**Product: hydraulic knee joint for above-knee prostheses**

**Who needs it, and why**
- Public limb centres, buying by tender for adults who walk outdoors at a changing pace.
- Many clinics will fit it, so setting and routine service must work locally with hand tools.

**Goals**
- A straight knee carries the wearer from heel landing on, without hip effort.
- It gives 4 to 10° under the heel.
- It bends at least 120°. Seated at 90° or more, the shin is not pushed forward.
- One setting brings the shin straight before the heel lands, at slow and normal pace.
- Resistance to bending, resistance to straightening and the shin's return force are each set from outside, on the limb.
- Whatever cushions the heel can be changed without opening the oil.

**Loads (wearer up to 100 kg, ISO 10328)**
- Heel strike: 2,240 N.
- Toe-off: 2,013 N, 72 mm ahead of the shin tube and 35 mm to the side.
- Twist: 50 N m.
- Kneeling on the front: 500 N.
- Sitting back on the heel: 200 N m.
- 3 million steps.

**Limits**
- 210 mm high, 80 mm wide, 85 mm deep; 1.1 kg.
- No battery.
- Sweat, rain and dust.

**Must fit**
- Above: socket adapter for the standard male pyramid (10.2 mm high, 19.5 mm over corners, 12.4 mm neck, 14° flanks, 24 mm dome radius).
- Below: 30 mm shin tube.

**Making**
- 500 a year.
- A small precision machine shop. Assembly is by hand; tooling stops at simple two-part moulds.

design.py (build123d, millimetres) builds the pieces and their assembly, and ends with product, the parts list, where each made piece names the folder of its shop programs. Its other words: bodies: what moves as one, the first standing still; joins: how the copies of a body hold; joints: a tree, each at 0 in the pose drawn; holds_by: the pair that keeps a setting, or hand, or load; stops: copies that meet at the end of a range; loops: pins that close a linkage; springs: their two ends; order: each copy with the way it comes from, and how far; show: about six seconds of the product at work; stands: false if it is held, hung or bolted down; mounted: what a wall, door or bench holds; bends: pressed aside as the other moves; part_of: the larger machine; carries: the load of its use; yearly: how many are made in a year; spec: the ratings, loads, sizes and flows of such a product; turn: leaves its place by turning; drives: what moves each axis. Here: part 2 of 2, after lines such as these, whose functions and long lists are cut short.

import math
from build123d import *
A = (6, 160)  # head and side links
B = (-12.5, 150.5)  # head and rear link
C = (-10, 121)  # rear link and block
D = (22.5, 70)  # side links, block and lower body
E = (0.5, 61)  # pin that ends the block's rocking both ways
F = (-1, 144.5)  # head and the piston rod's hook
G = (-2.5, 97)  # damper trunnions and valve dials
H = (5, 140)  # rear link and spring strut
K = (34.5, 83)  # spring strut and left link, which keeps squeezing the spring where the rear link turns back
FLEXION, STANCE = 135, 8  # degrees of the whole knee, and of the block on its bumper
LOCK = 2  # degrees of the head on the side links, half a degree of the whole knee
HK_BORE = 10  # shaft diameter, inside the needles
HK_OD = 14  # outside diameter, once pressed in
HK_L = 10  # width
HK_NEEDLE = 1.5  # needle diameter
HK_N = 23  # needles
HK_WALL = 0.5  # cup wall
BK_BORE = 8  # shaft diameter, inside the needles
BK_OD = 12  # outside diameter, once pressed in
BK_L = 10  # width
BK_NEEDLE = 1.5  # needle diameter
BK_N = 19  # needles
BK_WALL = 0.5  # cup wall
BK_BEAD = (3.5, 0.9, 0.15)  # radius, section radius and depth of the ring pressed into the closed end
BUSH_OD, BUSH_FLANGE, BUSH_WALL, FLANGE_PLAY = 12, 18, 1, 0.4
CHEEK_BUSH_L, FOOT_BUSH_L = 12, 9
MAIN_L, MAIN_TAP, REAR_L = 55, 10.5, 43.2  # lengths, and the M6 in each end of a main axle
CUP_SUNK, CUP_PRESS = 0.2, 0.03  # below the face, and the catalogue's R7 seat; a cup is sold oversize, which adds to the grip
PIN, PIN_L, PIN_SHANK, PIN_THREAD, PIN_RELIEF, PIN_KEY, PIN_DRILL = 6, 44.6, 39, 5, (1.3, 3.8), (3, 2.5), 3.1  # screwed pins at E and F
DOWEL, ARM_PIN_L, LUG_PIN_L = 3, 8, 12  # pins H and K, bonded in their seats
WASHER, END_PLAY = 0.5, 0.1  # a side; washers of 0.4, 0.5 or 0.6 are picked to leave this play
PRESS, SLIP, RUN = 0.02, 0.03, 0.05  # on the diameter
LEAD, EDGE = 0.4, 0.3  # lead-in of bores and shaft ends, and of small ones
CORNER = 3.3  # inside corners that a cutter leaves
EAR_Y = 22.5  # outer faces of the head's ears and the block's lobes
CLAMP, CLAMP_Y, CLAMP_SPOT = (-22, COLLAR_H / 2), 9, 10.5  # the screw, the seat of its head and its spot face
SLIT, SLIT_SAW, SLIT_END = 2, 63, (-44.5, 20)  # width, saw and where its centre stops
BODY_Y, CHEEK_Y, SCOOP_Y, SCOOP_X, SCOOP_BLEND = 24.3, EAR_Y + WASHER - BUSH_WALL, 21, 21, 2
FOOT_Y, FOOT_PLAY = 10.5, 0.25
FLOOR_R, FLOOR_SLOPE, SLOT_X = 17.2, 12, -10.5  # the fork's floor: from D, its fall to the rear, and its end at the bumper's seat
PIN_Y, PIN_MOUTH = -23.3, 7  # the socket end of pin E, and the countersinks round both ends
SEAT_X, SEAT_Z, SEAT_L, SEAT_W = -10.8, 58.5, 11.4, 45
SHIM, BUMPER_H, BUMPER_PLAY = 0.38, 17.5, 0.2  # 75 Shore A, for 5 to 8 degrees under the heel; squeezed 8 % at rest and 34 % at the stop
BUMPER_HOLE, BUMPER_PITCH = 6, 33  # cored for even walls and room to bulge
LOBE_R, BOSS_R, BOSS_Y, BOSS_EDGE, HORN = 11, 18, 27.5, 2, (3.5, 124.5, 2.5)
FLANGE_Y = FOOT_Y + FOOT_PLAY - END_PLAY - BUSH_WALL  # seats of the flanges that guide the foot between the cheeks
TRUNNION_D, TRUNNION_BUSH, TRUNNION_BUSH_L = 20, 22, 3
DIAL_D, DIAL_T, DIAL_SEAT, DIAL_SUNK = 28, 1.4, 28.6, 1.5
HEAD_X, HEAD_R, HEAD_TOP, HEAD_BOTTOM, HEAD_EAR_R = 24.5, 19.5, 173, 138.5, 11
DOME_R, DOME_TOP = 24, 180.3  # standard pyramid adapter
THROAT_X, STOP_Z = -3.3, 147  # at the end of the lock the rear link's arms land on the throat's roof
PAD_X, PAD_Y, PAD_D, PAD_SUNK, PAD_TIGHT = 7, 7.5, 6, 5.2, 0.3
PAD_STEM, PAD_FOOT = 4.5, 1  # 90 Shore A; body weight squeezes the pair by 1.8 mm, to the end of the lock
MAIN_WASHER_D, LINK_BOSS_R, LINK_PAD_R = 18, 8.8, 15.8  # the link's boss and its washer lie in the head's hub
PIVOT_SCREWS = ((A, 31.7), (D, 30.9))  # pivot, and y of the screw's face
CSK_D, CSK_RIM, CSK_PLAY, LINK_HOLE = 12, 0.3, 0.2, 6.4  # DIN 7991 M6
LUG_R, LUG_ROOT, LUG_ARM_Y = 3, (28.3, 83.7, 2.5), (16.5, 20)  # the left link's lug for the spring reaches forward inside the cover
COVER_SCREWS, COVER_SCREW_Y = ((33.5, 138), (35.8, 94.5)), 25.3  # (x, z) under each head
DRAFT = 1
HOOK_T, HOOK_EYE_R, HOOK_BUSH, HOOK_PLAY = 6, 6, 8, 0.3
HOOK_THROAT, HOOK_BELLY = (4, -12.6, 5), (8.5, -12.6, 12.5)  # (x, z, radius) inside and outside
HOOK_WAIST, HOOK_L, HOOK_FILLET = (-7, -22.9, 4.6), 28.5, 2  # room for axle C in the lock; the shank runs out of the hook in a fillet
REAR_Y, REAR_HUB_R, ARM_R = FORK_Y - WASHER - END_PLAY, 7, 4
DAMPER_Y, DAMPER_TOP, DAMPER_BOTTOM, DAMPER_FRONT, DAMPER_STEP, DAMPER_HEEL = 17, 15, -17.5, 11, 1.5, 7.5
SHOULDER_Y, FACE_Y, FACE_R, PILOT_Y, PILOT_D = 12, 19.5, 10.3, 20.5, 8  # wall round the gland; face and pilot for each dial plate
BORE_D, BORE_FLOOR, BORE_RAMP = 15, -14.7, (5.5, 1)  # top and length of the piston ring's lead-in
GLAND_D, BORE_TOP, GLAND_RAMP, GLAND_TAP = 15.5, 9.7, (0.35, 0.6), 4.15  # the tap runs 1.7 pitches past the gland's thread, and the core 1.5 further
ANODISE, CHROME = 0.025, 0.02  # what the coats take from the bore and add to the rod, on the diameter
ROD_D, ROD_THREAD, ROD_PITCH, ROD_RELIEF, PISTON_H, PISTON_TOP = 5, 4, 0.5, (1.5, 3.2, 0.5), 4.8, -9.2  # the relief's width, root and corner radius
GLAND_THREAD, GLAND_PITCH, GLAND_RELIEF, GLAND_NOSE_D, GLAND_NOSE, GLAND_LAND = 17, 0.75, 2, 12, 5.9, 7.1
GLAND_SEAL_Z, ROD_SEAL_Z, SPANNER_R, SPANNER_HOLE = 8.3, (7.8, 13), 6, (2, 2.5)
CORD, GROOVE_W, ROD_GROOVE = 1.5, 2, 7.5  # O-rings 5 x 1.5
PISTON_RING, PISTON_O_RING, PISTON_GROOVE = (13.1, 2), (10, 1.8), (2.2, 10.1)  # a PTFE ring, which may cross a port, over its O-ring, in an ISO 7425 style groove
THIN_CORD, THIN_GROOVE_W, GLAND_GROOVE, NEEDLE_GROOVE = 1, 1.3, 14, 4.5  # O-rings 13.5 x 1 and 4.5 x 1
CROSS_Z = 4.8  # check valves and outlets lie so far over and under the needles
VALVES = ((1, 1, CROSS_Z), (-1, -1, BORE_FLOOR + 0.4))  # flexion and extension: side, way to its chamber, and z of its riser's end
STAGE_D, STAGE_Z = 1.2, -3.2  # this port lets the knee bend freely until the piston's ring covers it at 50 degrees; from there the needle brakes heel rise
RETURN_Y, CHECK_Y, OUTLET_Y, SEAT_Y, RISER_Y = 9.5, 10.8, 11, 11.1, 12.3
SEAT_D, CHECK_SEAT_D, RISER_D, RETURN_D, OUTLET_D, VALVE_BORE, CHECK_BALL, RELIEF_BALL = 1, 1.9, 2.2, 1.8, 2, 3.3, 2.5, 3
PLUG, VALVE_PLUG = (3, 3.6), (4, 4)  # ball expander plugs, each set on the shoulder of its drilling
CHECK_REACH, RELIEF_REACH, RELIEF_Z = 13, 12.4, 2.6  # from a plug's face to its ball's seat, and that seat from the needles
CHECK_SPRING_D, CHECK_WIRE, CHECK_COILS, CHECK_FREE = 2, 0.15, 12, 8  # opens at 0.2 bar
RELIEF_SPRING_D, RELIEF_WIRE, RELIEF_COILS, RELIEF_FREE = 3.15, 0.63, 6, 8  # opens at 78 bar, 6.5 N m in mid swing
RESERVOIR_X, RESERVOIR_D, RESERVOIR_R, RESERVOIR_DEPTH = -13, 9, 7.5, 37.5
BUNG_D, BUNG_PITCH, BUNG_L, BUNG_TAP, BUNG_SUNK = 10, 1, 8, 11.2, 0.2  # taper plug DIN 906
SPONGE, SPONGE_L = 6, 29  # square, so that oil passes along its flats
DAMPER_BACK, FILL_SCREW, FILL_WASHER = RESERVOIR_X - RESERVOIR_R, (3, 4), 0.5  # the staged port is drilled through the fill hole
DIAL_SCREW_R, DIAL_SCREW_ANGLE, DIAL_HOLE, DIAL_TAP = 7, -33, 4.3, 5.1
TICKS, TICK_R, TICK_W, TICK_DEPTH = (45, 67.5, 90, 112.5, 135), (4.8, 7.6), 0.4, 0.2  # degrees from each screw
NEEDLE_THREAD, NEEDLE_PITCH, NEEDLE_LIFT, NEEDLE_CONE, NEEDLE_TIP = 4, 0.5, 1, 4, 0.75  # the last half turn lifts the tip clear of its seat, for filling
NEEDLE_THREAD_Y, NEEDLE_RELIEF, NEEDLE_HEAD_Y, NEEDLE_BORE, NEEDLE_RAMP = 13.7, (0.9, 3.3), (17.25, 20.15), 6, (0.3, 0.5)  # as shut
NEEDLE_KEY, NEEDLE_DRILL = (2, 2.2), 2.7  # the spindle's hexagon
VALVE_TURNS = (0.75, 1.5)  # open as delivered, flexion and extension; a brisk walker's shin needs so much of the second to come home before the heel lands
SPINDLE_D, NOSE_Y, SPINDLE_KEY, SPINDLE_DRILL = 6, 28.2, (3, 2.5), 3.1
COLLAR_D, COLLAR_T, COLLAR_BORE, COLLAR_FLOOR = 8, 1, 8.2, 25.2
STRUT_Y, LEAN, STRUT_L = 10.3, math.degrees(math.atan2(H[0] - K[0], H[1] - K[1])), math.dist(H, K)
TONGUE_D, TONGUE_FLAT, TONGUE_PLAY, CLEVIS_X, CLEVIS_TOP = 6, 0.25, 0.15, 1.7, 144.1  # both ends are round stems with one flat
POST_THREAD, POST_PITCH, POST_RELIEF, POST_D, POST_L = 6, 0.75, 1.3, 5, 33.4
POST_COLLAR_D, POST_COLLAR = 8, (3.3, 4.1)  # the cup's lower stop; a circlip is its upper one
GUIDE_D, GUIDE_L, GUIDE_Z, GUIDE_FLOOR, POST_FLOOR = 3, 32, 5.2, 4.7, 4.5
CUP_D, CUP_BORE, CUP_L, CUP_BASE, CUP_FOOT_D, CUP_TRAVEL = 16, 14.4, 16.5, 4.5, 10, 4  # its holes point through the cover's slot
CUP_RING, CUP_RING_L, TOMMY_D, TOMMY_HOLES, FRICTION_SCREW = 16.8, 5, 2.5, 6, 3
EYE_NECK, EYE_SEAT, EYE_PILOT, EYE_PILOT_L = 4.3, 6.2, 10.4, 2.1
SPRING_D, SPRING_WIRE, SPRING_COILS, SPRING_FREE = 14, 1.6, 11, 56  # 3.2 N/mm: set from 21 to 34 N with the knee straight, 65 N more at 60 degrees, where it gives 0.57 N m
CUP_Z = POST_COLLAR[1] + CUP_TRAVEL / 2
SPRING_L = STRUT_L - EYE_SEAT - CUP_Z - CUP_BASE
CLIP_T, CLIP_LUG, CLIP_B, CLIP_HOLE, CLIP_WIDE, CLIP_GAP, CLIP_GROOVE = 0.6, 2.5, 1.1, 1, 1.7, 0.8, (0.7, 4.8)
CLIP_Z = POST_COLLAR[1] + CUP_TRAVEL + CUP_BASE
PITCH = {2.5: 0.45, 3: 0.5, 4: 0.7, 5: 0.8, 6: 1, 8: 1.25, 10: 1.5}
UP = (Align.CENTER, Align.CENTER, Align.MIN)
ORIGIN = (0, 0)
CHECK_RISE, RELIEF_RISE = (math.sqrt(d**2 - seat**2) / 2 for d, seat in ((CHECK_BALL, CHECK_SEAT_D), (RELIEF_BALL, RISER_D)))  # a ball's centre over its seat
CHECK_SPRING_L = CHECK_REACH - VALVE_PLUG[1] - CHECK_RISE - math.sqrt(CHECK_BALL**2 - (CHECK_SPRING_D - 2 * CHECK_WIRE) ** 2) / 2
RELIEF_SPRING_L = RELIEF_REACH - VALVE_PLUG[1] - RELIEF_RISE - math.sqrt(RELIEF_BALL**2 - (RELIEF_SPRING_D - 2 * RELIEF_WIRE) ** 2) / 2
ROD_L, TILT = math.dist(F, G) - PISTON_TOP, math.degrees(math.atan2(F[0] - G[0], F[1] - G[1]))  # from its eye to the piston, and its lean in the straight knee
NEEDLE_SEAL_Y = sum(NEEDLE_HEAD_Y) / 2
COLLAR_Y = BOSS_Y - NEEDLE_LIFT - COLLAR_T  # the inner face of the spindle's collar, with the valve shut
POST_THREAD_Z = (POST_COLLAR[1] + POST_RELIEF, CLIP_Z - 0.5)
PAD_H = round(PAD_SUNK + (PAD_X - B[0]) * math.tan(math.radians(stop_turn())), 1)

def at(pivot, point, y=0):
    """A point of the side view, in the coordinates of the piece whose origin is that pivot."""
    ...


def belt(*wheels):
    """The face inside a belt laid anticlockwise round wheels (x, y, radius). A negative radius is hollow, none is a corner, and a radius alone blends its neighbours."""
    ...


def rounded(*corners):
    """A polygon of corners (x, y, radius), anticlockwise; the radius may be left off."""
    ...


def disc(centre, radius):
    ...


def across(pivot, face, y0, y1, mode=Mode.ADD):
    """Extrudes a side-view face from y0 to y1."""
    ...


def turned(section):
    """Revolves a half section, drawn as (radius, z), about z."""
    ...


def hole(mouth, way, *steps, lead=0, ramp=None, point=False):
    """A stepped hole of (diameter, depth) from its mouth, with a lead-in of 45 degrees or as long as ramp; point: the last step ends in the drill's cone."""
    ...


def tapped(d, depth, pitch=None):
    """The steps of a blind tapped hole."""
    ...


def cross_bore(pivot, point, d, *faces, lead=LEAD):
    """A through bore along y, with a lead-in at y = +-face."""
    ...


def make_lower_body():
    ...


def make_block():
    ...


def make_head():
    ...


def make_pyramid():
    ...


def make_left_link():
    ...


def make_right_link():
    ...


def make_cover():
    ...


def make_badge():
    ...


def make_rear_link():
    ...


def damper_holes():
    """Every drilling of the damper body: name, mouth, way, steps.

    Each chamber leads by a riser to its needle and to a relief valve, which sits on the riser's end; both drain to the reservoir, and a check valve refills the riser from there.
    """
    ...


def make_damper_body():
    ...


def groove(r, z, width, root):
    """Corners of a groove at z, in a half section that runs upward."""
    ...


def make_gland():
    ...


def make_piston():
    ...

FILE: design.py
def rod_section():
    """The piston's thread with its rounded relief, a lead-in for the seals, the shank, and its fillet under the hook."""
    r, t, end, (width, root, corner) = (ROD_D - CHROME) / 2, ROD_THREAD / 2, -ROD_L - PISTON_H, ROD_RELIEF
    relief = [(t, -ROD_L - width), (root / 2, t - root / 2 - ROD_L - width, corner), (root / 2, -ROD_L, corner)]
    return rounded((0, end), (t - LEAD, end), (t, end + LEAD), *relief, (r - 0.15, -ROD_L), (r, 0.6 - ROD_L), (r, -HOOK_L, HOOK_FILLET), (HOOK_T, -HOOK_L),
                   (HOOK_T, 1 - HOOK_L), (0, 1 - HOOK_L))


def rod_blank():
    """Hook and eye, with a square tail from which the shank is turned."""
    half, end, (x, z, r) = HOOK_T / 2, -ROD_L - PISTON_H - LEAD, HOOK_BELLY
    throat, waist = [(*wheel[:2], -wheel[2]) for wheel in (HOOK_THROAT, HOOK_WAIST)]
    root = (half + CORNER, z - math.sqrt((r + CORNER) ** 2 - (half + CORNER - x) ** 2), -CORNER)
    outline = belt((-half, end), (half, end), root, HOOK_BELLY, (0, 0, HOOK_EYE_R), throat, (-half, HOOK_THROAT[1] - HOOK_THROAT[2]), waist, (-half, -HOOK_L + 1))
    with BuildPart() as blank:
        across(ORIGIN, outline, -half, half)
        cross_bore(ORIGIN, ORIGIN, HOOK_BUSH, half, lead=EDGE)
    return blank.part


def make_piston_rod():
    with BuildPart() as rod:
        add(rod_blank())
        chips = rounded((0, -2 * ROD_L), (HOOK_T, -2 * ROD_L), (HOOK_T, -HOOK_L), (0, -HOOK_L)) - rod_section()
        revolve(Plane.XZ * chips, Axis.Z, mode=Mode.SUBTRACT)
    return rod.part


def dial_section():
    """z is the distance from the knee's middle."""
    r, back = (TRUNNION_D - RUN) / 2, BOSS_Y - DIAL_T
    return rounded((0, FACE_Y), (r - LEAD, FACE_Y), (r, FACE_Y + LEAD), (r, back), (DIAL_D / 2, back), (DIAL_D / 2, BOSS_Y), (0, BOSS_Y))


def make_dial_plate():
    with BuildPart() as plate:
        turned(dial_section())
        hole((0, 0, BOSS_Y), (0, 0, -1), (COLLAR_BORE, BOSS_Y - COLLAR_FLOOR), (SPINDLE_D + 2 * RUN, 10))
        hole((0, 0, FACE_Y), (0, 0, 1), (PILOT_D + SLIP, PILOT_Y - FACE_Y + LEAD))
        for s in (1, -1):
            hole((s * DIAL_SCREW_R, 0, BOSS_Y), (0, 0, -1), (DIAL_HOLE, 10))
        for angle in [a + turn for a in TICKS for turn in (0, 180)]:
            start = Pos(0, 0, BOSS_Y) * Rot(0, 0, angle) * Plane.YZ.offset(TICK_R[0]).location
            extrude(start * rounded((0, -TICK_DEPTH), (TICK_W / 2, 0), (-TICK_W / 2, 0)), amount=TICK_R[1] - TICK_R[0], mode=Mode.SUBTRACT)
    return plate.part


def needle_section():
    """As shut; z is the distance from the knee's middle."""
    slope, thread, head = math.tan(math.radians(NEEDLE_CONE)), NEEDLE_THREAD / 2, (NEEDLE_BORE - RUN) / 2
    (width, root), (inner, outer) = NEEDLE_RELIEF, NEEDLE_HEAD_Y
    cone = [(SEAT_D / 2 + (y - SEAT_Y) * slope, y) for y in (SEAT_Y - NEEDLE_TIP, NEEDLE_THREAD_Y)]
    return rounded((0, SEAT_Y - NEEDLE_TIP), *cone, (thread - EDGE, NEEDLE_THREAD_Y), (thread, NEEDLE_THREAD_Y + EDGE), (thread, inner - width), (root / 2, inner - width), (root / 2, inner),
                   (head, inner), *groove(head, NEEDLE_SEAL_Y, THIN_GROOVE_W, NEEDLE_GROOVE), (head, outer), (0, outer))


def socket(key, top, depth):
    with BuildSketch(Plane.XY.offset(top), mode=Mode.PRIVATE) as hexagon:
        RegularPolygon(key / 2, 6, major_radius=False)
    extrude(hexagon.sketch, amount=-depth, mode=Mode.SUBTRACT)


def make_needle():
    with BuildPart() as needle:
        turned(needle_section())
        hole((0, 0, NEEDLE_HEAD_Y[1]), (0, 0, -1), (NEEDLE_KEY[0], NEEDLE_DRILL), point=True)
        socket(NEEDLE_KEY[0], NEEDLE_HEAD_Y[1], NEEDLE_KEY[1])
    return needle.part


def spindle_section():
    """As shut; z is the distance from the knee's middle."""
    r, collar, shoulder, tip = SPINDLE_D / 2, COLLAR_D / 2, NEEDLE_HEAD_Y[1], NEEDLE_HEAD_Y[1] - NEEDLE_KEY[1] + 0.2
    return rounded((0, tip), (NEEDLE_KEY[0] / 2 - 0.1, tip), (NEEDLE_KEY[0], tip + NEEDLE_KEY[0] / 2 + 0.1), (NEEDLE_KEY[0], shoulder), (r - EDGE, shoulder), (r, shoulder + EDGE), (r, COLLAR_Y),
                   (collar, COLLAR_Y), (collar, COLLAR_Y + COLLAR_T), (r, COLLAR_Y + COLLAR_T), (r, NOSE_Y - EDGE), (r - EDGE, NOSE_Y), (0, NOSE_Y))


def spindle_bit():
    """The hexagon that is pushed into the needle."""
    with BuildSketch(mode=Mode.PRIVATE) as hexagon:
        RegularPolygon((NEEDLE_KEY[0] + PRESS) / 2, 6, major_radius=False)
    return hexagon.face()


def make_dial_spindle():
    with BuildPart() as spindle:
        turned(spindle_section())
        extrude(Pos(0, 0, NEEDLE_HEAD_Y[1]) * (disc(ORIGIN, SPINDLE_D) - spindle_bit()), amount=5, dir=(0, 0, -1), mode=Mode.SUBTRACT)
        hole((0, 0, NOSE_Y), (0, 0, -1), (SPINDLE_KEY[0], SPINDLE_DRILL), point=True)
        socket(SPINDLE_KEY[0] + RUN, NOSE_Y, SPINDLE_KEY[1])
    return spindle.part


def tongue(start, way):
    """Cuts the flat on an end of the strut, from that level outward, and reams its eye."""
    extrude(Pos(0, 0, start) * rounded((-10, TONGUE_FLAT), (10, TONGUE_FLAT), (10, 10), (-10, 10)), amount=10, dir=(0, 0, way), mode=Mode.SUBTRACT)
    hole((0, 10, 0), (0, -1, 0), (DOWEL + SLIP, 20))


def post_section():
    t, r, end, collar, (low, high) = POST_THREAD / 2, POST_D / 2, TONGUE_D / 2, POST_COLLAR_D / 2, POST_THREAD_Z
    return rounded((0, -end), (end, -end, end), (end, POST_COLLAR[0]), (collar, POST_COLLAR[0]), (collar, POST_COLLAR[1]), (r, POST_COLLAR[1]), (r, low), (t, low), (t, high - t + r), (r, high),
                   *groove(r, CLIP_Z + CLIP_GROOVE[0] / 2, *CLIP_GROOVE), (r, POST_L - EDGE), (r - EDGE, POST_L), (0, POST_L))


def make_spring_post():
    with BuildPart() as post:
        turned(post_section())
        hole((0, 0, POST_L), (0, 0, -1), (GUIDE_D + 2 * RUN, POST_L - POST_FLOOR), lead=EDGE, point=True)
        tongue(POST_COLLAR[0], -1)
    return post.part


def cup_section():
    r, ring = CUP_D / 2, CUP_RING / 2
    return rounded((0, 0), (CUP_FOOT_D / 2, 0), (r, CUP_BASE - 0.5), (r, CUP_L - CUP_RING_L - ring + r), (ring, CUP_L - CUP_RING_L), (ring, CUP_L), (0, CUP_L))


def tommy_holes():
    """Mouth and way of each hole for the pin that turns the cup."""
    ways = [Vector(1, 0, 0).rotate(Axis.Z, 360 * k / TOMMY_HOLES) for k in range(TOMMY_HOLES)]
    return [(way * CUP_RING / 2 + (0, 0, CUP_L - CUP_RING_L / 2), -way) for way in ways]


def make_spring_cup():
    with BuildPart() as cup:
        turned(cup_section())
        hole((0, 0, CUP_L), (0, 0, -1), (CUP_BORE, CUP_L - CUP_BASE), (POST_THREAD, CUP_L), lead=EDGE)
        for mouth, way in tommy_holes():
            hole(mouth, way, (TOMMY_D, 3))
        hole((CUP_D / 2, 0, CUP_BASE / 2), (-1, 0, 0), (FRICTION_SCREW, CUP_D / 2))  # friction screw
    return cup.part


def eye_section():
    r, seat, pilot, end = TONGUE_D / 2, SPRING_D / 2, EYE_PILOT / 2, -EYE_SEAT - EYE_PILOT_L
    return rounded((0, end), (pilot - EDGE, end), (pilot, end + EDGE), (pilot, -EYE_SEAT), (seat, -EYE_SEAT), (seat, 0.8 - EYE_SEAT), (r + 0.5, -EYE_NECK), (r, -EYE_NECK), (r, r, r), (0, r))


def make_spring_eye():
    with BuildPart() as eye:
        turned(eye_section())
        hole((0, 0, -EYE_SEAT - EYE_PILOT_L), (0, 0, 1), (GUIDE_D - PRESS, EYE_SEAT + EYE_PILOT_L - GUIDE_FLOOR))
        tongue(-EYE_NECK, 1)
    return eye.part


def pin_section():
    """z runs from its thread's end to its socket."""
    r, t, shoulder, (width, root) = (PIN - PRESS) / 2, PIN_THREAD / 2, -PIN_SHANK, PIN_RELIEF
    return rounded((0, -PIN_L), (t - LEAD, -PIN_L), (t, LEAD - PIN_L), (t, shoulder - width), (root / 2, shoulder - width), (root / 2, shoulder), (r - 0.2, shoulder), (r, shoulder + 0.6),
                   (r, -LEAD), (r - LEAD, 0), (0, 0))


def make_screwed_pin():
    with BuildPart() as pin:
        turned(pin_section())
        hole((0, 0, 0), (0, 0, -1), (PIN_KEY[0], PIN_DRILL), point=True)
        socket(PIN_KEY[0] + RUN, 0, PIN_KEY[1])
    return pin.part


def axle_section(d, length):
    r, h = d / 2, length / 2
    return rounded((0, -h), (r - LEAD, -h), (r, LEAD - h), (r, h - LEAD), (r - LEAD, h), (0, h))


def make_main_axle():
    with BuildPart() as shaft:
        turned(axle_section(HK_BORE, MAIN_L))
        for s in (1, -1):
            hole((0, 0, s * MAIN_L / 2), (0, 0, -s), *tapped(6, MAIN_TAP), lead=EDGE, point=True)
    return shaft.part


def make_rear_axle():
    with BuildPart() as shaft:
        turned(axle_section(BK_BORE, REAR_L))
    return shaft.part


def seat_outline():
    """Plan of bumper and shim, notched for the block's heel."""
    x, y, notch = SEAT_L / 2 - BUMPER_PLAY, SEAT_W / 2 - BUMPER_PLAY, FOOT_Y + FOOT_PLAY
    half = [(SLOT_X - SEAT_X, notch, CORNER), (x, notch, 1.5), (x, y, CORNER), (-x, y, CORNER)]
    return rounded(*half, *[(u, -v, w) for u, v, w in reversed(half)])


def bumper_cores():
    with BuildPart(mode=Mode.PRIVATE) as cores:
        with GridLocations(0, BUMPER_PITCH, 1, 2):
            Cone(BUMPER_HOLE / 2 + BUMPER_H * math.tan(math.radians(DRAFT)), BUMPER_HOLE / 2, BUMPER_H, align=UP)
    return cores.part


def make_bumper():
    with BuildPart() as bumper:
        extrude(seat_outline(), amount=BUMPER_H, dir=(0, 0, 1), taper=DRAFT)
        add(bumper_cores(), mode=Mode.SUBTRACT)
    return bumper.part


def make_bumper_shim():
    with BuildPart() as shim:
        extrude(seat_outline(), amount=SHIM, dir=(0, 0, 1))
    return shim.part


def make_extension_pad():  # its foot grips the pocket, and its stem has room to bulge there
    foot, stem, draft = (PAD_D + PAD_TIGHT) / 2, PAD_STEM / 2, math.tan(math.radians(DRAFT))
    with BuildPart() as pad:
        turned(rounded((0, 0), (foot, 0), (foot - PAD_FOOT * draft, PAD_FOOT), (stem, PAD_FOOT, 0.5), (stem - (PAD_H - PAD_FOOT) * draft, PAD_H, 0.4), (0, PAD_H)))
    return pad.part


def ring(bore, outside, length):
    with BuildPart() as part:
        Cylinder(outside / 2, length, align=UP)
        Cylinder(bore / 2, length, align=UP, mode=Mode.SUBTRACT)
    return part.part


def make_extension_spring():
    return ring(SPRING_D - 2 * SPRING_WIRE, SPRING_D, SPRING_L)


def make_check_spring():
    return ring(CHECK_SPRING_D - 2 * CHECK_WIRE, CHECK_SPRING_D, CHECK_SPRING_L)


def make_relief_spring():
    return ring(RELIEF_SPRING_D - 2 * RELIEF_WIRE, RELIEF_SPRING_D, RELIEF_SPRING_L)


# Bought parts


def cap_screw(d, length, head, key):
    with BuildPart() as screw:
        turned(rounded((0, -length), (0.4 * d, -length), (d / 2, 0.1 * d - length), (d / 2, 0), (head / 2, 0), (head / 2, 0.9 * d), (head / 2 - 0.08 * d, d), (0, d)))
        socket(key, d, 0.55 * d)
    return screw.part


def button_screw(d, length, head, height, key):
    with BuildPart() as screw:
        with BuildSketch(Plane.XZ):
            with BuildLine():
                Polyline((0.5 * d, height), (0, height), (0, -length), (0.4 * d, -length), (d / 2, 0.1 * d - length), (d / 2, 0), (head / 2, 0), (head / 2, 0.15 * height))
                RadiusArc((head / 2, 0.15 * height), (0.5 * d, height), -d)
            make_face()
        revolve(axis=Axis.Z)
        socket(key, height, 0.6 * height)
    return screw.part


def countersunk_screw(d, length, key):
    with BuildPart() as screw:
        turned(rounded((0, -length), (0.4 * d, -length), (d / 2, 0.1 * d - length), (d / 2, -CSK_RIM - (CSK_D - d) / 2), (CSK_D / 2, -CSK_RIM), (CSK_D / 2, 0), (0, 0)))
        socket(key, 0, 2.5)
    return screw.part


def set_screw(d, length, key):
    with BuildPart() as screw:
        turned(rounded((0, -length), (0.385 * d, -length), (d / 2, 0.12 * d - length), (d / 2, 0), (0, 0)))
        socket(key, 0, 0.4 * length)
    return screw.part


def sponge():
    with BuildPart() as strip:
        Box(SPONGE, SPONGE, SPONGE_L, align=UP)
    return strip.part


def dowel(d, length):
    with BuildPart() as pin:
        Cylinder(d / 2, length, align=UP)
        chamfer(pin.edges().filter_by(GeomType.CIRCLE), d / 10)
    return pin.part


def o_ring(bore, cord):
    with BuildPart() as seal:
        Torus((bore + cord) / 2, cord / 2)
    return seal.part


def flanged_bush(length):
    bore, outside, flange = HK_BORE / 2, BUSH_OD / 2, BUSH_FLANGE / 2
    with BuildPart() as bush:
        turned(rounded((bore, BUSH_WALL - length), (outside - 0.2, BUSH_WALL - length), (outside, BUSH_WALL - length + 0.6), (outside, 0), (flange, 0), (flange, BUSH_WALL), (bore, BUSH_WALL, 0.9)))
    return bush.part


def circlip():
    inner, aside = CLIP_GROOVE[1] / 2, (CLIP_GAP + CLIP_WIDE) / 2
    with BuildPart() as clip:
        with BuildSketch():
            with Locations((0, 0.2 * CLIP_B)):
                Circle(inner + 0.8 * CLIP_B)
            with GridLocations(2 * aside, 0, 2, 1):
                Rectangle(CLIP_WIDE, inner + CLIP_LUG, align=(Align.CENTER, Align.MAX))
            Circle(inner + CLIP_LUG, mode=Mode.INTERSECT)
            Circle(inner, mode=Mode.SUBTRACT)
            Rectangle(CLIP_GAP, inner + 2 * CLIP_LUG, align=(Align.CENTER, Align.MAX), mode=Mode.SUBTRACT)
            with Locations(*[(s * aside, -math.sqrt((inner + CLIP_LUG - CLIP_HOLE) ** 2 - aside**2)) for s in (1, -1)]):
                Circle(CLIP_HOLE / 2, mode=Mode.SUBTRACT)
        extrude(amount=CLIP_T)
    return clip.part


def ball(d):
    with BuildPart() as part:
        Sphere(d / 2)
    return part.part


def expander(d, length):
    """A ball expander plug, as set."""
    with BuildPart() as plug:
        turned(rounded((0, -length), (0.45 * d, -length), (d / 2, 0.05 * d - length), (d / 2, 0), (0.36 * d, 0), (0.36 * d, -0.46 * d), (0, -0.46 * d)))
        with Locations((0, 0, -0.46 * d)):
            Sphere(0.34 * d)
    return plug.part


def taper_plug():  # its thread tapers 1:16, and is drawn at the gauge diameter
    with BuildPart() as plug:
        Cylinder(BUNG_D / 2, BUNG_L, align=(Align.CENTER, Align.CENTER, Align.MAX))
        chamfer(plug.edges().group_by(Axis.Z)[0] + plug.edges().group_by(Axis.Z)[-1], 0.6 * BUNG_PITCH)
        socket(BUNG_D / 2, 0, BUNG_L / 2)
    return plug.part


def make_hk_cup():
    with BuildPart() as cup:
        Cylinder(HK_OD / 2, HK_L)
        fillet(cup.edges().filter_by(GeomType.CIRCLE), 0.8 * HK_WALL)  # drawn and rolled over
        Cylinder(HK_OD / 2 - HK_WALL, HK_L - 2 * HK_WALL, mode=Mode.SUBTRACT)
        Cylinder(HK_BORE / 2 + 0.2 * HK_NEEDLE, HK_L, mode=Mode.SUBTRACT)  # the lips keep the needles in
    return Pos(0, 0, HK_L / 2) * cup.part


def make_bk_cup():
    with BuildPart() as cup:
        Cylinder(BK_OD / 2, BK_L)
        fillet(cup.edges().filter_by(GeomType.CIRCLE), 0.8 * BK_WALL)  # drawn and rolled over
        Cylinder(BK_OD / 2 - BK_WALL, BK_L - 2 * BK_WALL, mode=Mode.SUBTRACT)
        Cylinder(BK_BORE / 2 + 0.2 * BK_NEEDLE, BK_L / 2, align=UP, mode=Mode.SUBTRACT)  # open at the top alone
        with Locations((0, 0, BK_BEAD[2] - BK_BEAD[1] - BK_L / 2)):
            Torus(*BK_BEAD[:2], mode=Mode.SUBTRACT)
    return Pos(0, 0, BK_L / 2) * cup.part


def needle_row(bore, needle, count, width, wall):
    """A full row of needles."""
    middle, room = (bore + needle) / 2, width - 2 * wall
    with BuildPart() as needles:
        with Locations((0, 0, width / 2)):
            Cylinder(middle + 0.1 * needle, room - 0.2)
            Cylinder(middle - 0.1 * needle, room, mode=Mode.SUBTRACT)
            with PolarLocations(middle, count):
                Cylinder(needle / 2 - 0.01, room - 0.6)
    return needles.part


def placed(point, y=0):
    return Pos(point[0], y, point[1])


def outward(point, s, y):
    """At that pivot on side s, y from the middle, with z pointing out of the knee."""
    return placed(point, s * y) * Rot(-90 * s, 0, 0)


def inward(point, s, y):
    return placed(point, s * y) * Rot(90 * s, 0, 0)


def linkage(bend):
    """Degrees that the side links and the rear link have turned when the knee is bent so far."""
    turn = complex(math.cos(math.radians(bend)), math.sin(math.radians(bend)))
    a, b, c, d = (complex(*p) for p in (A, B, C, D))
    ghost = c - (b - a) * turn
    gap = abs(ghost - d)
    swing = math.acos((abs(a - d) ** 2 + gap**2 - abs(b - c) ** 2) / (2 * abs(a - d) * gap))
    link = (ghost - d) / gap * complex(math.cos(swing), -math.sin(swing)) * abs(a - d) / (a - d)
    rear = (d + (a - d) * link + (b - a) * turn - c) / (b - c)
    return tuple(math.degrees(math.atan2(v.imag, v.real)) for v in (link, rear))


SIDES = (1, -1)
DAMPER = placed(G) * Rot(0, TILT, 0)
ROD = DAMPER * Pos(0, 0, ROD_L + PISTON_TOP)
STRUT = placed(K, STRUT_Y) * Rot(0, LEAN, 0)
DIALS = [DAMPER * Rot(0, DIAL_SCREW_ANGLE - 90, 0) * Rot(-90 * s, 0, 0) for s in SIDES]
CHECKS = [DAMPER * Pos(DAMPER_FRONT, s * CHECK_Y, way * CROSS_Z) * Rot(0, 90, 0) for s, way, _ in VALVES]  # at the plug's face, z outward
RELIEFS = [DAMPER * Pos(0, s * RISER_Y, -way * (RELIEF_Z + RELIEF_REACH)) * Rot(0, 90 + 90 * way, 0) for s, way, _ in VALVES]
PLUGS = [DAMPER * Plane(mouth, z_dir=-Vector(way)).location for name, mouth, way, _ in damper_holes() if name in ("outlet", "return")]
FILL = DAMPER * Pos(DAMPER_BACK, 0, STAGE_Z) * Rot(0, -90, 0)

if __name__ == "__main__":
    main_axle, rear_axle, screwed_pin, pad = make_main_axle(), make_rear_axle(), make_screwed_pin(), make_extension_pad()
    dial_plate, needle, dial_spindle, check_spring, relief_spring = make_dial_plate(), make_needle(), make_dial_spindle(), make_check_spring(), make_relief_spring()

    main_cup, main_rollers, main_washer = make_hk_cup(), needle_row(HK_BORE, HK_NEEDLE, HK_N, HK_L, HK_WALL), ring(HK_BORE + 0.1, MAIN_WASHER_D, WASHER)
    rear_cup, rear_rollers, rear_washer = make_bk_cup(), needle_row(BK_BORE, BK_NEEDLE, BK_N, BK_L, BK_WALL), ring(BK_BORE + 0.1, 2 * REAR_HUB_R, WASHER)
    pivot_screw, cover_screw, dial_screw = countersunk_screw(6, 12, 4), cap_screw(2.5, 6, 4.5, 2), button_screw(4, 12, 7.6, 2.2, 2.5)
    plug, valve_plug, check_ball, relief_ball = expander(*PLUG), expander(*VALVE_PLUG), ball(CHECK_BALL), ball(RELIEF_BALL)
    rod_seal, needle_seal = o_ring(ROD_D, CORD), o_ring(NEEDLE_GROOVE, THIN_CORD)
    cheek_bush, foot_bush, trunnion_bush = flanged_bush(CHEEK_BUSH_L), flanged_bush(FOOT_BUSH_L), ring(TRUNNION_D, TRUNNION_BUSH, TRUNNION_BUSH_L)
    rear_seats = [(pivot, s) for pivot in (B, C) for s in SIDES]
    settings = [place * Pos(0, 0, turns * NEEDLE_PITCH) for place, turns in zip(DIALS, VALVE_TURNS)]
    assembly = Compound(children=[
        Location() * make_lower_body(),  # Lower body-1
        outward(CLAMP, 1, CLAMP_Y) * cap_screw(6, 16, 10, 5),  # Clamp screw-1
        *[outward(D, s, CHEEK_Y) * cheek_bush for s in SIDES],  # Cheek bush
        placed((SEAT_X, SEAT_Z)) * make_bumper_shim(),  # Bumper shim-1
        placed((SEAT_X, SEAT_Z + SHIM)) * make_bumper(),  # Bumper-1
        *[inward(pivot, 1, y) * screwed_pin for pivot, y in ((E, PIN_Y), (F, -PIN_L / 2))],  # Screwed pin
        placed(D) * make_block(),  # Block-1
        *[outward(D, s, FLANGE_Y) * foot_bush for s in SIDES],  # Foot bush
        *[inward(G, s, BOSS_Y - DIAL_SUNK - LEAD) * trunnion_bush for s in SIDES],  # Trunnion bush
        placed(A) * make_head(),  # Head-1
        placed((HEAD_X, DOME_TOP)) * make_pyramid(),  # Pyramid-1
        placed(D) * make_left_link(),  # Left link-1
        placed(D) * make_right_link(),  # Right link-1
        *[outward(pivot, 1, 0) * main_axle for pivot in (A, D)],  # Main axle
        *[inward(A, s, EAR_Y - CUP_SUNK) * main_cup for s in SIDES],  # Main bearing cup
        *[inward(A, s, EAR_Y - CUP_SUNK) * main_rollers for s in SIDES],  # Main bearing needles
        *[outward(A, s, EAR_Y + END_PLAY) * main_washer for s in SIDES],  # Main washer
        *[outward(pivot, s, y) * pivot_screw for pivot, y in PIVOT_SCREWS for s in SIDES],  # Pivot screw
        placed(D) * make_cover(),  # Cover-1
        placed(D) * make_badge(),  # Badge-1
        *[placed(screw, s * COVER_SCREW_Y) * Rot(0, 90, 0) * cover_screw for screw in COVER_SCREWS for s in SIDES],  # Cover screw
        placed(C) * make_rear_link(),  # Rear link-1
        *[outward(pivot, 1, 0) * rear_axle for pivot in (B, C)],  # Rear axle
        *[inward(pivot, s, EAR_Y - CUP_SUNK) * rear_cup for pivot, s in rear_seats],  # Rear bearing cup
        *[inward(pivot, s, EAR_Y - CUP_SUNK) * rear_rollers for pivot, s in rear_seats],  # Rear bearing needles
        *[outward(pivot, s, REAR_Y) * rear_washer for pivot, s in rear_seats],  # Rear washer
        inward(H, 1, REAR_Y) * dowel(DOWEL, ARM_PIN_L),  # Arm pin-1
        *[placed((PAD_X, STOP_Z + PAD_SUNK), s * PAD_Y) * Rot(180, 0, 0) * pad for s in SIDES],  # Extension pad
        DAMPER * make_damper_body(),  # Damper body-1
        DAMPER * make_gland(),  # Gland-1
        DAMPER * Pos(0, 0, GLAND_SEAL_Z) * o_ring(GLAND_GROOVE - 0.5, THIN_CORD),  # Gland seal-1
        *[DAMPER * Pos(0, 0, z) * rod_seal for z in ROD_SEAL_Z],  # Rod seal
        DAMPER * Pos(0, 0, PISTON_TOP) * make_piston(),  # Piston-1
        DAMPER * Pos(0, 0, PISTON_TOP - PISTON_H / 2) * o_ring(*PISTON_O_RING),  # Piston seal-1
        DAMPER * Pos(0, 0, PISTON_TOP - (PISTON_H + PISTON_RING[1]) / 2) * ring(PISTON_RING[0], BORE_D + ANODISE, PISTON_RING[1]),  # Piston ring-1
        ROD * make_piston_rod(),  # Piston rod-1
        inward(F, 1, HOOK_T / 2) * ring(PIN + 0.02, HOOK_BUSH, HOOK_T),  # Eye bush-1
        *[place * Pos(0, 0, CHECK_RISE - CHECK_REACH) * check_ball for place in CHECKS],  # Check ball
        *[place * Pos(0, 0, -VALVE_PLUG[1] - CHECK_SPRING_L) * check_spring for place in CHECKS],  # Check spring
        *[place * valve_plug for place in CHECKS],  # Check plug
        *[place * Pos(0, 0, RELIEF_RISE - RELIEF_REACH) * relief_ball for place in RELIEFS],  # Relief ball
        *[place * Pos(0, 0, -VALVE_PLUG[1] - RELIEF_SPRING_L) * relief_spring for place in RELIEFS],  # Relief spring
        *[place * valve_plug for place in RELIEFS],  # Relief plug
        *[place * plug for place in PLUGS],  # Passage plug
        DAMPER * inward((RESERVOIR_X, 0), 1, FACE_Y - RESERVOIR_DEPTH + SPONGE_L) * sponge(),  # Compensator-1
        DAMPER * outward((RESERVOIR_X, 0), 1, FACE_Y - BUNG_SUNK) * taper_plug(),  # Reservoir plug-1
        FILL * ring(3.2, 5.5, FILL_WASHER),  # Fill washer-1
        FILL * Pos(0, 0, FILL_WASHER) * button_screw(*FILL_SCREW, 5.7, 1.65, 2),  # Fill screw-1
        *[place * needle for place in settings],  # Needle
        *[place * Pos(0, 0, NEEDLE_SEAL_Y) * needle_seal for place in settings],  # Needle seal
        *[place * dial_plate for place in DIALS],  # Dial plate
        *[place * dial_spindle for place in settings],  # Dial spindle
        *[place * Pos(s * DIAL_SCREW_R, 0, BOSS_Y) * dial_screw for place in DIALS for s in SIDES],  # Dial screw
        inward(K, 1, LUG_ARM_Y[1] - 1.5) * dowel(DOWEL, LUG_PIN_L),  # Lug pin-1
        STRUT * make_spring_post(),  # Spring post-1
        STRUT * Pos(0, 0, CLIP_Z) * circlip(),  # Post circlip-1
        STRUT * Pos(0, 0, CUP_Z) * make_spring_cup(),  # Spring cup-1
        STRUT * Pos(POST_THREAD / 2 + 3, 0, CUP_Z + CUP_BASE / 2) * Rot(0, 90, 0) * set_screw(3, 3, 1.5),  # Friction screw-1
        STRUT * Pos(0, 0, CUP_Z + CUP_BASE) * make_extension_spring(),  # Extension spring-1
        STRUT * Pos(0, 0, STRUT_L) * make_spring_eye(),  # Spring eye-1
        STRUT * Pos(0, 0, STRUT_L - GUIDE_Z - GUIDE_L) * dowel(GUIDE_D, GUIDE_L),  # Guide pin-1
    ])

AL, BLACK = "aluminium 7075-T6", "black anodised aluminium"
STAINLESS, BRONZE, ROD_STEEL = "stainless steel 303", "phosphor bronze", "alloy steel 42CrMo4"
HARD_STAINLESS, BEARING_STEEL = "stainless steel 420", "bearing steel 100Cr6"  # the axles are the needles' raceways, at 60 HRC
TEMPERED = "stainless steel 420"  # like the rod's steel, bought as quenched and tempered bar of 600 MPa yield


def made(folder, material, finish, **more):
    return {"folder": folder, "material": material, "finish": finish, **more}


def bought(name, material, finish, grams, **more):
    return {"bought": name, "material": material, "finish": finish, "grams": grams, **more}


def thread(male, d, pitch, start, end):
    return {"male": male, "d": d, "pitch": pitch, "from": [0, 0, start], "to": [0, 0, end]}


def pin_thread(pivot, centre, start, face):
    """The tapped end of a screwed pin's seat, in the piece whose origin is that pivot."""
    return {"male": False, "d": PIN_THREAD, "pitch": PITCH[PIN_THREAD], "from": list(at(pivot, centre, start + PIN_SHANK)), "to": list(at(pivot, centre, face))}


def copies(name, *numbers):
    return [f"{name}-{n}" for n in numbers]


def point(pivot, y=0):
    return [pivot[0], y, pivot[1]]


def where(place, x=0, y=0, z=0):
    return list((place * Pos(x, y, z)).position)


def way(place, z=1):
    return list(Vector(where(place, z=z)) - place.position)


def put(names, source=None, travel=None):
    step = {"put": [names] if isinstance(names, str) else names}
    return step if source is None else {**step, "from": list(source), "travel": travel}


def each_side(name, travel):
    """The copy on the +y side, then its twin."""
    return [put(f"{name}-{n}", (0, s, 0), travel) for n, s in enumerate(SIDES, 1)]


def bearings(kind, first):
    return [put([f"{kind} bearing cup-{first + k}", f"{kind} bearing needles-{first + k}"], (0, s, 0), 15) for k, s in enumerate(SIDES)]


def bearing(kind, *numbers):
    return copies(f"{kind} bearing cup", *numbers) + copies(f"{kind} bearing needles", *numbers)


def pressed(host, *guests):
    return [[guest, host, "press"] for guest in guests]


def oil_way(z):
    """From the cylinder at that height to the reservoir."""
    return {"of": "hydraulic oil", "bar": OIL_BAR, "in": where(DAMPER, BORE_D / 2 - 1.5, z=z), "out": where(DAMPER, RESERVOIR_X + SPONGE / 2 + 0.6), "bore": 0.2}


def hinge(name, on, moves, pivot, **more):
    return {"name": name, "type": "hinge", "on": on, "moves": moves, "at": point(pivot), "axis": BEND, **more}


BEND = [0, -1, 0]  # turning this way about y bends the knee
DOWN = way(DAMPER, -1)
KNEE = round(FLEXION - linkage(FLEXION)[0], 1)  # the head's turn on the side links, fully bent
SHUT = {name: -360 * turns for name, turns in zip(("flexion", "extension"), VALVE_TURNS)}  # degrees from the setting as drawn
FULL_OPEN = 360 * NEEDLE_LIFT / NEEDLE_PITCH  # degrees from shut until the spindle's collar meets the dial screws
PRELOAD = 180 * CUP_TRAVEL / POST_PITCH  # degrees of the cup, from the middle to either stop
OIL_BAR = 90  # the most that the relief valves let build up; a brisk swing makes about 50
HK, BK = "full-complement drawn cup needle bearing HN1010, 10 x 14 x 10", "closed full-complement drawn cup needle bearing MF-810, 8 x 12 x 10"
EXPANDER = "ball expander sealing plug {} x {}, stainless, 350 bar"
LINED = "mild steel strip with sintered bronze and PTFE lining"

product = {
    "name": "Seven-axis hydraulic prosthetic knee",
    "yearly": 500,
    "pieces": {
        "Lower body": made("lower_body", AL, BLACK, threads=[{"male": False, "d": 6, "pitch": 1, "from": point(CLAMP, -SLIT / 2), "to": point(CLAMP, -CLAMP_Y)}, pin_thread(ORIGIN, E, PIN_Y, BODY_Y)]),
        "Block": made("block", AL, BLACK),
        "Head": made("head", AL, BLACK, threads=[pin_thread(A, F, -PIN_L / 2, EAR_Y)]),
        "Left link": made("left_link", AL, BLACK),
        "Right link": made("right_link", AL, BLACK),
        "Rear link": made("rear_link", AL, "grey anodised aluminium"),
        "Pyramid": made("pyramid", TEMPERED, "polished stainless steel"),
        "Cover": made("cover", "PA6-GF30", "#2c2f33 plastic"),
        "Main axle": made("main_axle", BEARING_STEEL, "chrome"),
        "Rear axle": made("rear_axle", BEARING_STEEL, "chrome"),
        "Screwed pin": made("screwed_pin", HARD_STAINLESS, "ground steel", threads=[thread(True, PIN_THREAD, PITCH[PIN_THREAD], -PIN_L, -PIN_SHANK - PIN_RELIEF[0])]),
        "Damper body": made("damper_body", AL, BLACK, threads=[
            thread(False, GLAND_THREAD, GLAND_PITCH, DAMPER_TOP, DAMPER_TOP - GLAND_TAP),
            *[{"male": False, "d": NEEDLE_THREAD, "pitch": NEEDLE_PITCH, "from": [0, s * NEEDLE_HEAD_Y[0], 0], "to": [0, s * (NEEDLE_THREAD_Y - NEEDLE_PITCH), 0]} for s in SIDES]]),
        "Dial plate": made("dial_plate", AL, BLACK),
        "Needle": made("needle", STAINLESS, "stainless steel", threads=[thread(True, NEEDLE_THREAD, NEEDLE_PITCH, NEEDLE_THREAD_Y, NEEDLE_HEAD_Y[0] - NEEDLE_RELIEF[0])]),
        "Dial spindle": made("dial_spindle", STAINLESS, "stainless steel"),
        "Gland": made("gland", BRONZE, "bronze", threads=[thread(True, GLAND_THREAD, GLAND_PITCH, DAMPER_TOP, BORE_TOP + GLAND_RELIEF)]),
        "Piston": made("piston", BRONZE, "bronze", threads=[thread(False, ROD_THREAD, ROD_PITCH, 0, -PISTON_H)]),
        "Piston rod": made("piston_rod", ROD_STEEL, "chrome", threads=[thread(True, ROD_THREAD, ROD_PITCH, -ROD_L - PISTON_H, -ROD_L - ROD_RELIEF[0])]),
        "Check spring": made("check_spring", "stainless steel 304", "stainless steel"),
        "Relief spring": made("relief_spring", "spring steel", "bright steel"),
        "Spring post": made("spring_post", STAINLESS, "stainless steel", threads=[thread(True, POST_THREAD, POST_PITCH, *POST_THREAD_Z)]),
        "Spring cup": made("spring_cup", BRONZE, "bronze", threads=[thread(False, POST_THREAD, POST_PITCH, 0, CUP_BASE)]),
        "Spring eye": made("spring_eye", BRONZE, "bronze"),
        "Extension spring": made("extension_spring", "spring steel", "copper"),
        "Bumper": made("bumper", "TPU", "#3a2022 plastic"),
        "Bumper shim": made("bumper_shim", "PET", "black plastic"),
        "Extension pad": made("extension_pad", "TPU", "#3a2022 plastic"),
        "Badge": bought("self-adhesive domed oval label 30 x 17", "polyurethane resin", "#dfe2ee plastic", 0.3),
        "Clamp screw": {"bought": "ISO4762 M6x16", "finish": "stainless steel"},
        "Cover screw": {"bought": "ISO4762 M2.5x6", "finish": "stainless steel"},
        "Dial screw": {"bought": "ISO7380 M4x12", "finish": "stainless steel"},
        "Fill screw": {"bought": "ISO7380 M3x4", "finish": "stainless steel"},
        "Fill washer": bought("flat sealing ring 3.2 x 5.5 x 0.5, copper, for M3", "copper", "copper", 0.07),
        "Pivot screw": bought("countersunk socket screw DIN 7991 M6 x 12", "stainless steel A2", "stainless steel", 3.2, threads=[thread(True, 6, 1, -3.3, -12)]),
        "Check plug": bought(EXPANDER.format(*VALVE_PLUG), STAINLESS, "stainless steel", 0.33),
        "Relief plug": bought(EXPANDER.format(*VALVE_PLUG), STAINLESS, "stainless steel", 0.33),
        "Passage plug": bought(EXPANDER.format(*PLUG), STAINLESS, "stainless steel", 0.17),
        "Reservoir plug": bought("taper screw plug DIN906 M10x1, steel, hexagon socket 5", "mild steel S235", "zinc steel", 3.9, threads=[{**thread(True, BUNG_D, BUNG_PITCH, 0, -BUNG_L), "taper": "1:16"}]),
        "Friction screw": bought("set screw with nylon tip M3 x 3, socket 1.5", "stainless steel A2", "stainless steel", 0.1, threads=[thread(True, 3, 0.5, 0, -3)]),
        "Arm pin": bought("hardened dowel pin 3 m6 x 8, stainless, ISO 8734", "hardened stainless steel", "ground steel", 0.44),
        "Lug pin": bought("hardened dowel pin 3 m6 x 12, stainless, ISO 8734", "hardened stainless steel", "ground steel", 0.66),
        "Guide pin": bought("hardened dowel pin 3 m6 x 32, stainless, DIN 6325", "hardened stainless steel", "ground steel", 1.8),
        "Post circlip": bought("shaft circlip DIN 471 5 x 0.6, groove 4.8 x 0.7, stainless", "stainless spring steel", "stainless steel", 0.08, flexible=True),
        "Main bearing cup": bought(HK, "case-hardened sheet steel", "bright steel", 2.1),
        "Main bearing needles": bought(HK, BEARING_STEEL, "bright steel", 2.5),
        "Rear bearing cup": bought(BK, "case-hardened sheet steel", "bright steel", 1.87),
        "Rear bearing needles": bought(BK, BEARING_STEEL, "bright steel", 2.1),
        "Main washer": bought("PTFE thrust washer 10 x 18 x 0.5", "PTFE", "black plastic", 0.2),
        "Rear washer": bought("self-adhesive polymer thrust washer 8 x 14 x 0.5", "PA6 with solid lubricant", "black plastic", 0.06),
        "Cheek bush": bought("flanged composite bush 10 x 12 x 12, flange 18", LINED, "tin-plated steel", 4.17),
        "Foot bush": bought("flanged composite bush 10 x 12 x 9, flange 18", LINED, "tin-plated steel", 3.39),
        "Eye bush": bought("wrapped composite bush 6 x 8 x 6", LINED, "tin-plated steel", 1),
        "Trunnion bush": bought("polymer plain bush 20 x 22 x 3", "PA6 with solid lubricant", "dark grey plastic", 0.3),
        "Check ball": {"bought": f"BALL {CHECK_BALL}"},
        "Relief ball": {"bought": f"BALL {RELIEF_BALL}"},
        "Gland seal": {"bought": "ORING 13.5x1", "material": "rubber NBR"},
        "Piston seal": {"bought": "ORING 10x1.8", "material": "rubber NBR"},
        "Piston ring": bought("PTFE piston glide ring for a 15 bore, groove 10.1 x 2.2", "PTFE", "brown plastic", 0.2, flexible=True),  # stretched over the piston, and sized
        "Rod seal": {"bought": "ORING 5x1.5", "material": "rubber NBR"},
        "Needle seal": {"bought": "ORING 4.5x1", "material": "rubber NBR"},
        "Compensator": bought("closed-cell NBR sponge strip 6 x 6, cut 29 long", "foam", "black rubber", 0.3),  # drawn free; the oil's charge squeezes it
    },
    "bodies": {
        "lower body": ["Lower body-1"],
        # Needles and thrust washers roll and slide between their two bodies; each is listed with one of them
        "block": ["Block-1", *copies("Foot bush", 1, 2), *copies("Trunnion bush", 1, 2), *bearing("Rear", 3, 4)],
        "side links": ["Left link-1", "Right link-1", "Lug pin-1", "Cover-1", "Badge-1", *copies("Main axle", 1, 2), *copies("Main washer", 1, 2),
                       *copies("Pivot screw", 1, 2, 3, 4), *copies("Cover screw", 1, 2, 3, 4)],
        "head": ["Head-1", "Pyramid-1", "Screwed pin-2", *copies("Extension pad", 1, 2), *bearing("Main", 1, 2), *bearing("Rear", 1, 2)],
        "rear link": ["Rear link-1", "Arm pin-1", *copies("Rear washer", 1, 2, 3, 4), *copies("Rear axle", 1, 2)],
        # The balls lift off their seats as the oil asks; they stand shut in the damper's body
        "damper": ["Damper body-1", "Gland-1", "Gland seal-1", "Compensator-1", "Reservoir plug-1", "Fill screw-1", "Fill washer-1", *copies("Passage plug", *range(1, len(PLUGS) + 1)),
                   *copies("Dial screw", 1, 2, 3, 4), *copies("Rod seal", 1, 2), *copies("Dial plate", 1, 2),
                   *[c for kind in ("Check", "Relief") for name in ("ball", "spring", "plug") for c in copies(f"{kind} {name}", 1, 2)]],
        "piston": ["Piston rod-1", "Piston-1", "Piston seal-1", "Piston ring-1", "Eye bush-1"],
        "flexion needle": ["Needle-1", "Needle seal-1", "Dial spindle-1"],
        "extension needle": ["Needle-2", "Needle seal-2", "Dial spindle-2"],
        "spring post": ["Spring post-1", "Post circlip-1"],
        "spring cup": ["Spring cup-1", "Friction screw-1", "Extension spring-1"],  # only the spring's lower end moves with the cup
        "spring eye": ["Spring eye-1", "Guide pin-1"],
    },
    # Anaerobic compound seals the taper plug and the piston's thread, beds the pyramid's shank, and locks the gland, both screwed pins and the pivot and dial screws; no join names it
    # Bushes are sold oversize for an H7 seat, and expander plugs swell into theirs; both are drawn as fitted
    "joins": [
        *pressed("Lower body-1", *copies("Cheek bush", 1, 2)),
        *pressed("Block-1", *copies("Foot bush", 1, 2), *copies("Trunnion bush", 1, 2), *copies("Rear bearing cup", 3, 4)),
        *pressed("Head-1", "Pyramid-1", *copies("Main bearing cup", 1, 2), *copies("Rear bearing cup", 1, 2), *copies("Extension pad", 1, 2)),
        ["Lug pin-1", "Left link-1", "glue"],
        *pressed("Damper body-1", *copies("Check plug", 1, 2), *copies("Relief plug", 1, 2), *copies("Passage plug", *range(1, len(PLUGS) + 1))),
        *[[guest, "Rear link-1", "glue"] for guest in ("Arm pin-1", *copies("Rear axle", 1, 2), *copies("Rear washer", 1, 2, 3, 4))],
        *pressed("Piston rod-1", "Eye bush-1"),
        *pressed("Needle-1", "Dial spindle-1"),
        *pressed("Needle-2", "Dial spindle-2"),
        *pressed("Spring eye-1", "Guide pin-1"),
        ["Badge-1", "Cover-1", "glue"],
    ],
    "joints": [
        hinge("knee", "side links", "head", A, range=[-LOCK, KNEE], holds_by="hand"),  # the wearer's thigh swings it, and the spring holds it straight, on the pads
        hinge("stance", "lower body", "block", D, range=[0, STANCE], holds_by=["Bumper-1", "Block-1"]),  # heel load folds the linkage into its lock, and rocks it back
        hinge("side links", "block", "side links", D),
        hinge("rear link", "block", "rear link", C),
        hinge("damper", "block", "damper", G),
        {"name": "stroke", "type": "slide", "on": "damper", "moves": "piston", "at": point(F), "axis": way(DAMPER)},
        hinge("strut", "side links", "spring post", K),
        {"name": "spring travel", "type": "slide", "on": "spring post", "moves": "spring eye", "at": point(H, STRUT_Y), "axis": way(STRUT)},
        {"name": "preload", "type": "screw", "on": "spring post", "moves": "spring cup", "at": point(K, STRUT_Y), "axis": way(STRUT), "pitch": POST_PITCH,
         "range": [-PRELOAD, PRELOAD], "holds_by": ["Friction screw-1", "Spring post-1"]},
        *[{"name": f"{name} valve", "type": "screw", "on": "damper", "moves": f"{name} needle", "at": point(G), "axis": way(place), "pitch": NEEDLE_PITCH,
           "range": [SHUT[name], SHUT[name] + FULL_OPEN], "holds_by": [f"Needle seal-{n}", "Damper body-1"]}
          for n, name, place in zip((1, 2), SHUT, DIALS)],
    ],
    "drives": [],  # the wearer swings the knee: it has no motor, sensor, board, cable or supply
    "loops": [{"between": pair, "at": centre, "axis": BEND} for pair, centre in ((["head", "rear link"], point(B)), (["piston", "head"], point(F)), (["spring eye", "rear link"], point(H, STRUT_Y)))],
    "stops": [
        {"joint": "knee", "at": -LOCK, "between": ["Head-1", "Rear link-1"]},
        {"joint": "knee", "at": KNEE, "between": ["Left link-1", "Block-1"]},
        *[{"joint": "stance", "at": angle, "between": ["Block-1", "Screwed pin-1"]} for angle in (0, STANCE)],
        {"joint": "preload", "at": -PRELOAD, "between": ["Spring cup-1", "Spring post-1"]},
        {"joint": "preload", "at": PRELOAD, "between": ["Spring cup-1", "Post circlip-1"]},
    ],
    "bends": [["Bumper-1", "Block-1"], *[[pad, "Rear link-1"] for pad in copies("Extension pad", 1, 2)]],
    "springs": [{"copy": "Extension spring-1", "from": ["spring cup", where(STRUT, z=CUP_Z + CUP_BASE)], "to": ["spring eye", where(STRUT, z=STRUT_L - EYE_SEAT)]}],
    # Every needle bearing is packed with waterproof grease before it goes in; the grease is no piece
    "order": [
        put("Lower body-1"),
        *each_side("Cheek bush", 15),
        put("Bumper shim-1", (0, 0, 1), 25),
        put("Bumper-1", (0, 0, 1), 25),
        {"group": "block", "steps": [
            put("Block-1"),
            *each_side("Foot bush", 25),
            *each_side("Trunnion bush", 10),
            {"group": "damper", "steps": [
                put("Damper body-1"),
                *[put(f"{kind} {name}-{n}", way(place), 18) for kind, places in (("Check", CHECKS), ("Relief", RELIEFS)) for n, place in enumerate(places, 1) for name in ("ball", "spring", "plug")],
                *[put(f"Passage plug-{n}", way(place), 6) for n, place in enumerate(PLUGS, 1)],
                put("Compensator-1", (0, 1, 0), 40),
                put("Reservoir plug-1", (0, 1, 0), 12),
                *[step for n, s in enumerate(SIDES, 1) for step in ({"group": f"needle {n}", "steps": [put(f"Needle-{n}"), put(f"Needle seal-{n}", (0, s, 0), 4)]}, put(f"@needle {n}", (0, s, 0), 12))],
                {"group": "rod", "steps": [
                    put("Piston rod-1"),
                    put("Eye bush-1", (0, 1, 0), 10),
                    {"group": "gland", "steps": [put("Gland-1"), put("Gland seal-1", DOWN, 8), put("Rod seal-1", DOWN, 6), put("Rod seal-2", way(DAMPER), 6)]},
                    put("@gland", DOWN, 35),
                    {"group": "piston", "steps": [put("Piston-1"), put("Piston seal-1", DOWN, 6), put("Piston ring-1", DOWN, 6)]},
                    put("@piston", DOWN, 8)]},
                put("@rod", way(DAMPER), 35),
                # With the rod out, 4 ml of oil are drawn in here under vacuum and charged to 0.3 bar, and the closed unit is tested on the bench; the oil is no piece
                put("Fill washer-1", way(FILL), 12),
                put("Fill screw-1", way(FILL), 12)]},
            {"put": ["@damper"], "turn": {"at": point(G), "axis": [0, 1, 0], "angle": 26}, "path": [[-19, 0, 0], [-10, 0, -14], [-1, 0, -17], [-4, 0, -2], [-36, 0, 0]]},
            *each_side("Dial plate", 12),
            *each_side("Dial spindle", 14),
            put(copies("Dial screw", 1, 2), (0, 1, 0), 15),
            put(copies("Dial screw", 3, 4), (0, -1, 0), 15)]},
        put("@block", (0, 0, 1), 35),
        put("Main axle-2", (0, 1, 0), 60),
        put("Screwed pin-1", (0, -1, 0), 50),  # with this pin out, the block tips forward and frees bumper and shim
        {"group": "rear link", "steps": [
            put("Rear link-1"),
            put(copies("Rear washer", 1, 3), (0, 1, 0), 5),
            put(copies("Rear washer", 2, 4), (0, -1, 0), 5),
            {"group": "strut", "steps": [
                put("Spring post-1"),
                put("Spring cup-1", way(STRUT), 30),
                put("Friction screw-1", way(STRUT * Rot(0, 90, 0)), 6),
                put("Post circlip-1", way(STRUT), 25),
                put("Extension spring-1", way(STRUT), 30),
                {"group": "eye", "steps": [put("Spring eye-1"), put("Guide pin-1", way(STRUT, -1), 8)]},
                put("@eye", way(STRUT), 35)]},
            put("@strut", way(STRUT, -1), 12),
            put("Arm pin-1", (0, 1, 0), 15)]},
        put("@rear link", (0, 0, 1), 40),
        put("Rear axle-2", (0, 1, 0), 50),
        *bearings("Rear", 3),
        {"group": "head", "steps": [
            put("Head-1"),
            put("Pyramid-1", (0, 0, -1), 55),
            put(copies("Extension pad", 1, 2), (0, 0, -1), 15),
            *bearings("Main", 1)]},
        put("@head", (0, 0, 1), 30),
        put("Rear axle-1", (0, 1, 0), 50),
        *bearings("Rear", 1),
        put("Screwed pin-2", (0, -1, 0), 50),
        put("Main axle-1", (0, 1, 0), 60),
        *each_side("Main washer", 8),
        {"group": "left link", "steps": [put("Left link-1"), put("Lug pin-1", (0, -1, 0), 15)]},
        put("@left link", (0, 1, 0), 30),  # the strut is squeezed until its post takes the lug's pin
        put(copies("Pivot screw", 1, 3), (0, 1, 0), 15),
        put("Right link-1", (0, -1, 0), 10),
        put(copies("Pivot screw", 2, 4), (0, -1, 0), 15),
        put("Cover-1", (1, 0, 0), 20),
        put(copies("Cover screw", 1, 2, 3, 4), (1, 0, 0), 15),
        put("Badge-1", (1, 0, 0), 5),
        put("Clamp screw-1", (0, 1, 0), 20),
    ],
    "show": [
        {"move": {"flexion valve": -90, "extension valve": -90, "preload": 360}, "seconds": 0.8},  # the prosthetist sets damping and spring
        {"move": {"knee": -LOCK, "stance": STANCE}, "seconds": 0.6},  # heel strike: the linkage locks, and rocks on the bumper
        {"move": {"knee": 0, "stance": 0}, "seconds": 0.6},
        {"move": {"knee": 70, "stance": 0}, "seconds": 0.9},  # swing
        {"move": {"knee": 0, "stance": 0}, "seconds": 0.9},
        {"move": {"knee": KNEE, "stance": 0}, "seconds": 1.6},  # kneeling
        {"move": {"knee": 0, "stance": 0}, "seconds": 1.4},
    ],
    "carries": [{"on": ["Pyramid-1"], "newtons": 1000}],
    "stands": False,
    "mounted": ["Lower body-1"],
    "part_of": "above-knee prosthesis",
    "spec": {
        "grams": 916,
        "size": [75, 69, 191],
        "loads": [
            {"on": "Pyramid-1", "newtons": 2240, "way": [0, 0, -1]},  # proof loads of ISO 10328 for 100 kg: at heel strike,
            {"on": "Pyramid-1", "newtons": 2013, "way": [0, 0, -1], "at": [72, 35, DOME_TOP]},  # and at toe-off, ahead and to the side; both taken along the tube
            {"on": "Pyramid-1", "newtons": 200, "way": [0, 1, 0], "at": [HEAD_X + 250, 0, DOME_TOP]},  # its 50 N m of twist, as a push on a long lever
            {"on": "Cover-1", "newtons": 500, "way": [-1, 0, 0]},  # kneeling,
            {"joint": "knee", "newton_metres": 200},  # and sitting back on the heel, against the flexion stop
            {"in": "Damper body-1", "bar": OIL_BAR}],
        "flows": [{**oil_way(0), "open": {"flexion valve": SHUT["flexion"]}},  # straight, the staged port passes the needle by
                  {**oil_way(BORE_FLOOR + 0.2), "open": {"extension valve": SHUT["extension"] + FULL_OPEN}, "shut": {"extension valve": SHUT["extension"]}}],
    },
}
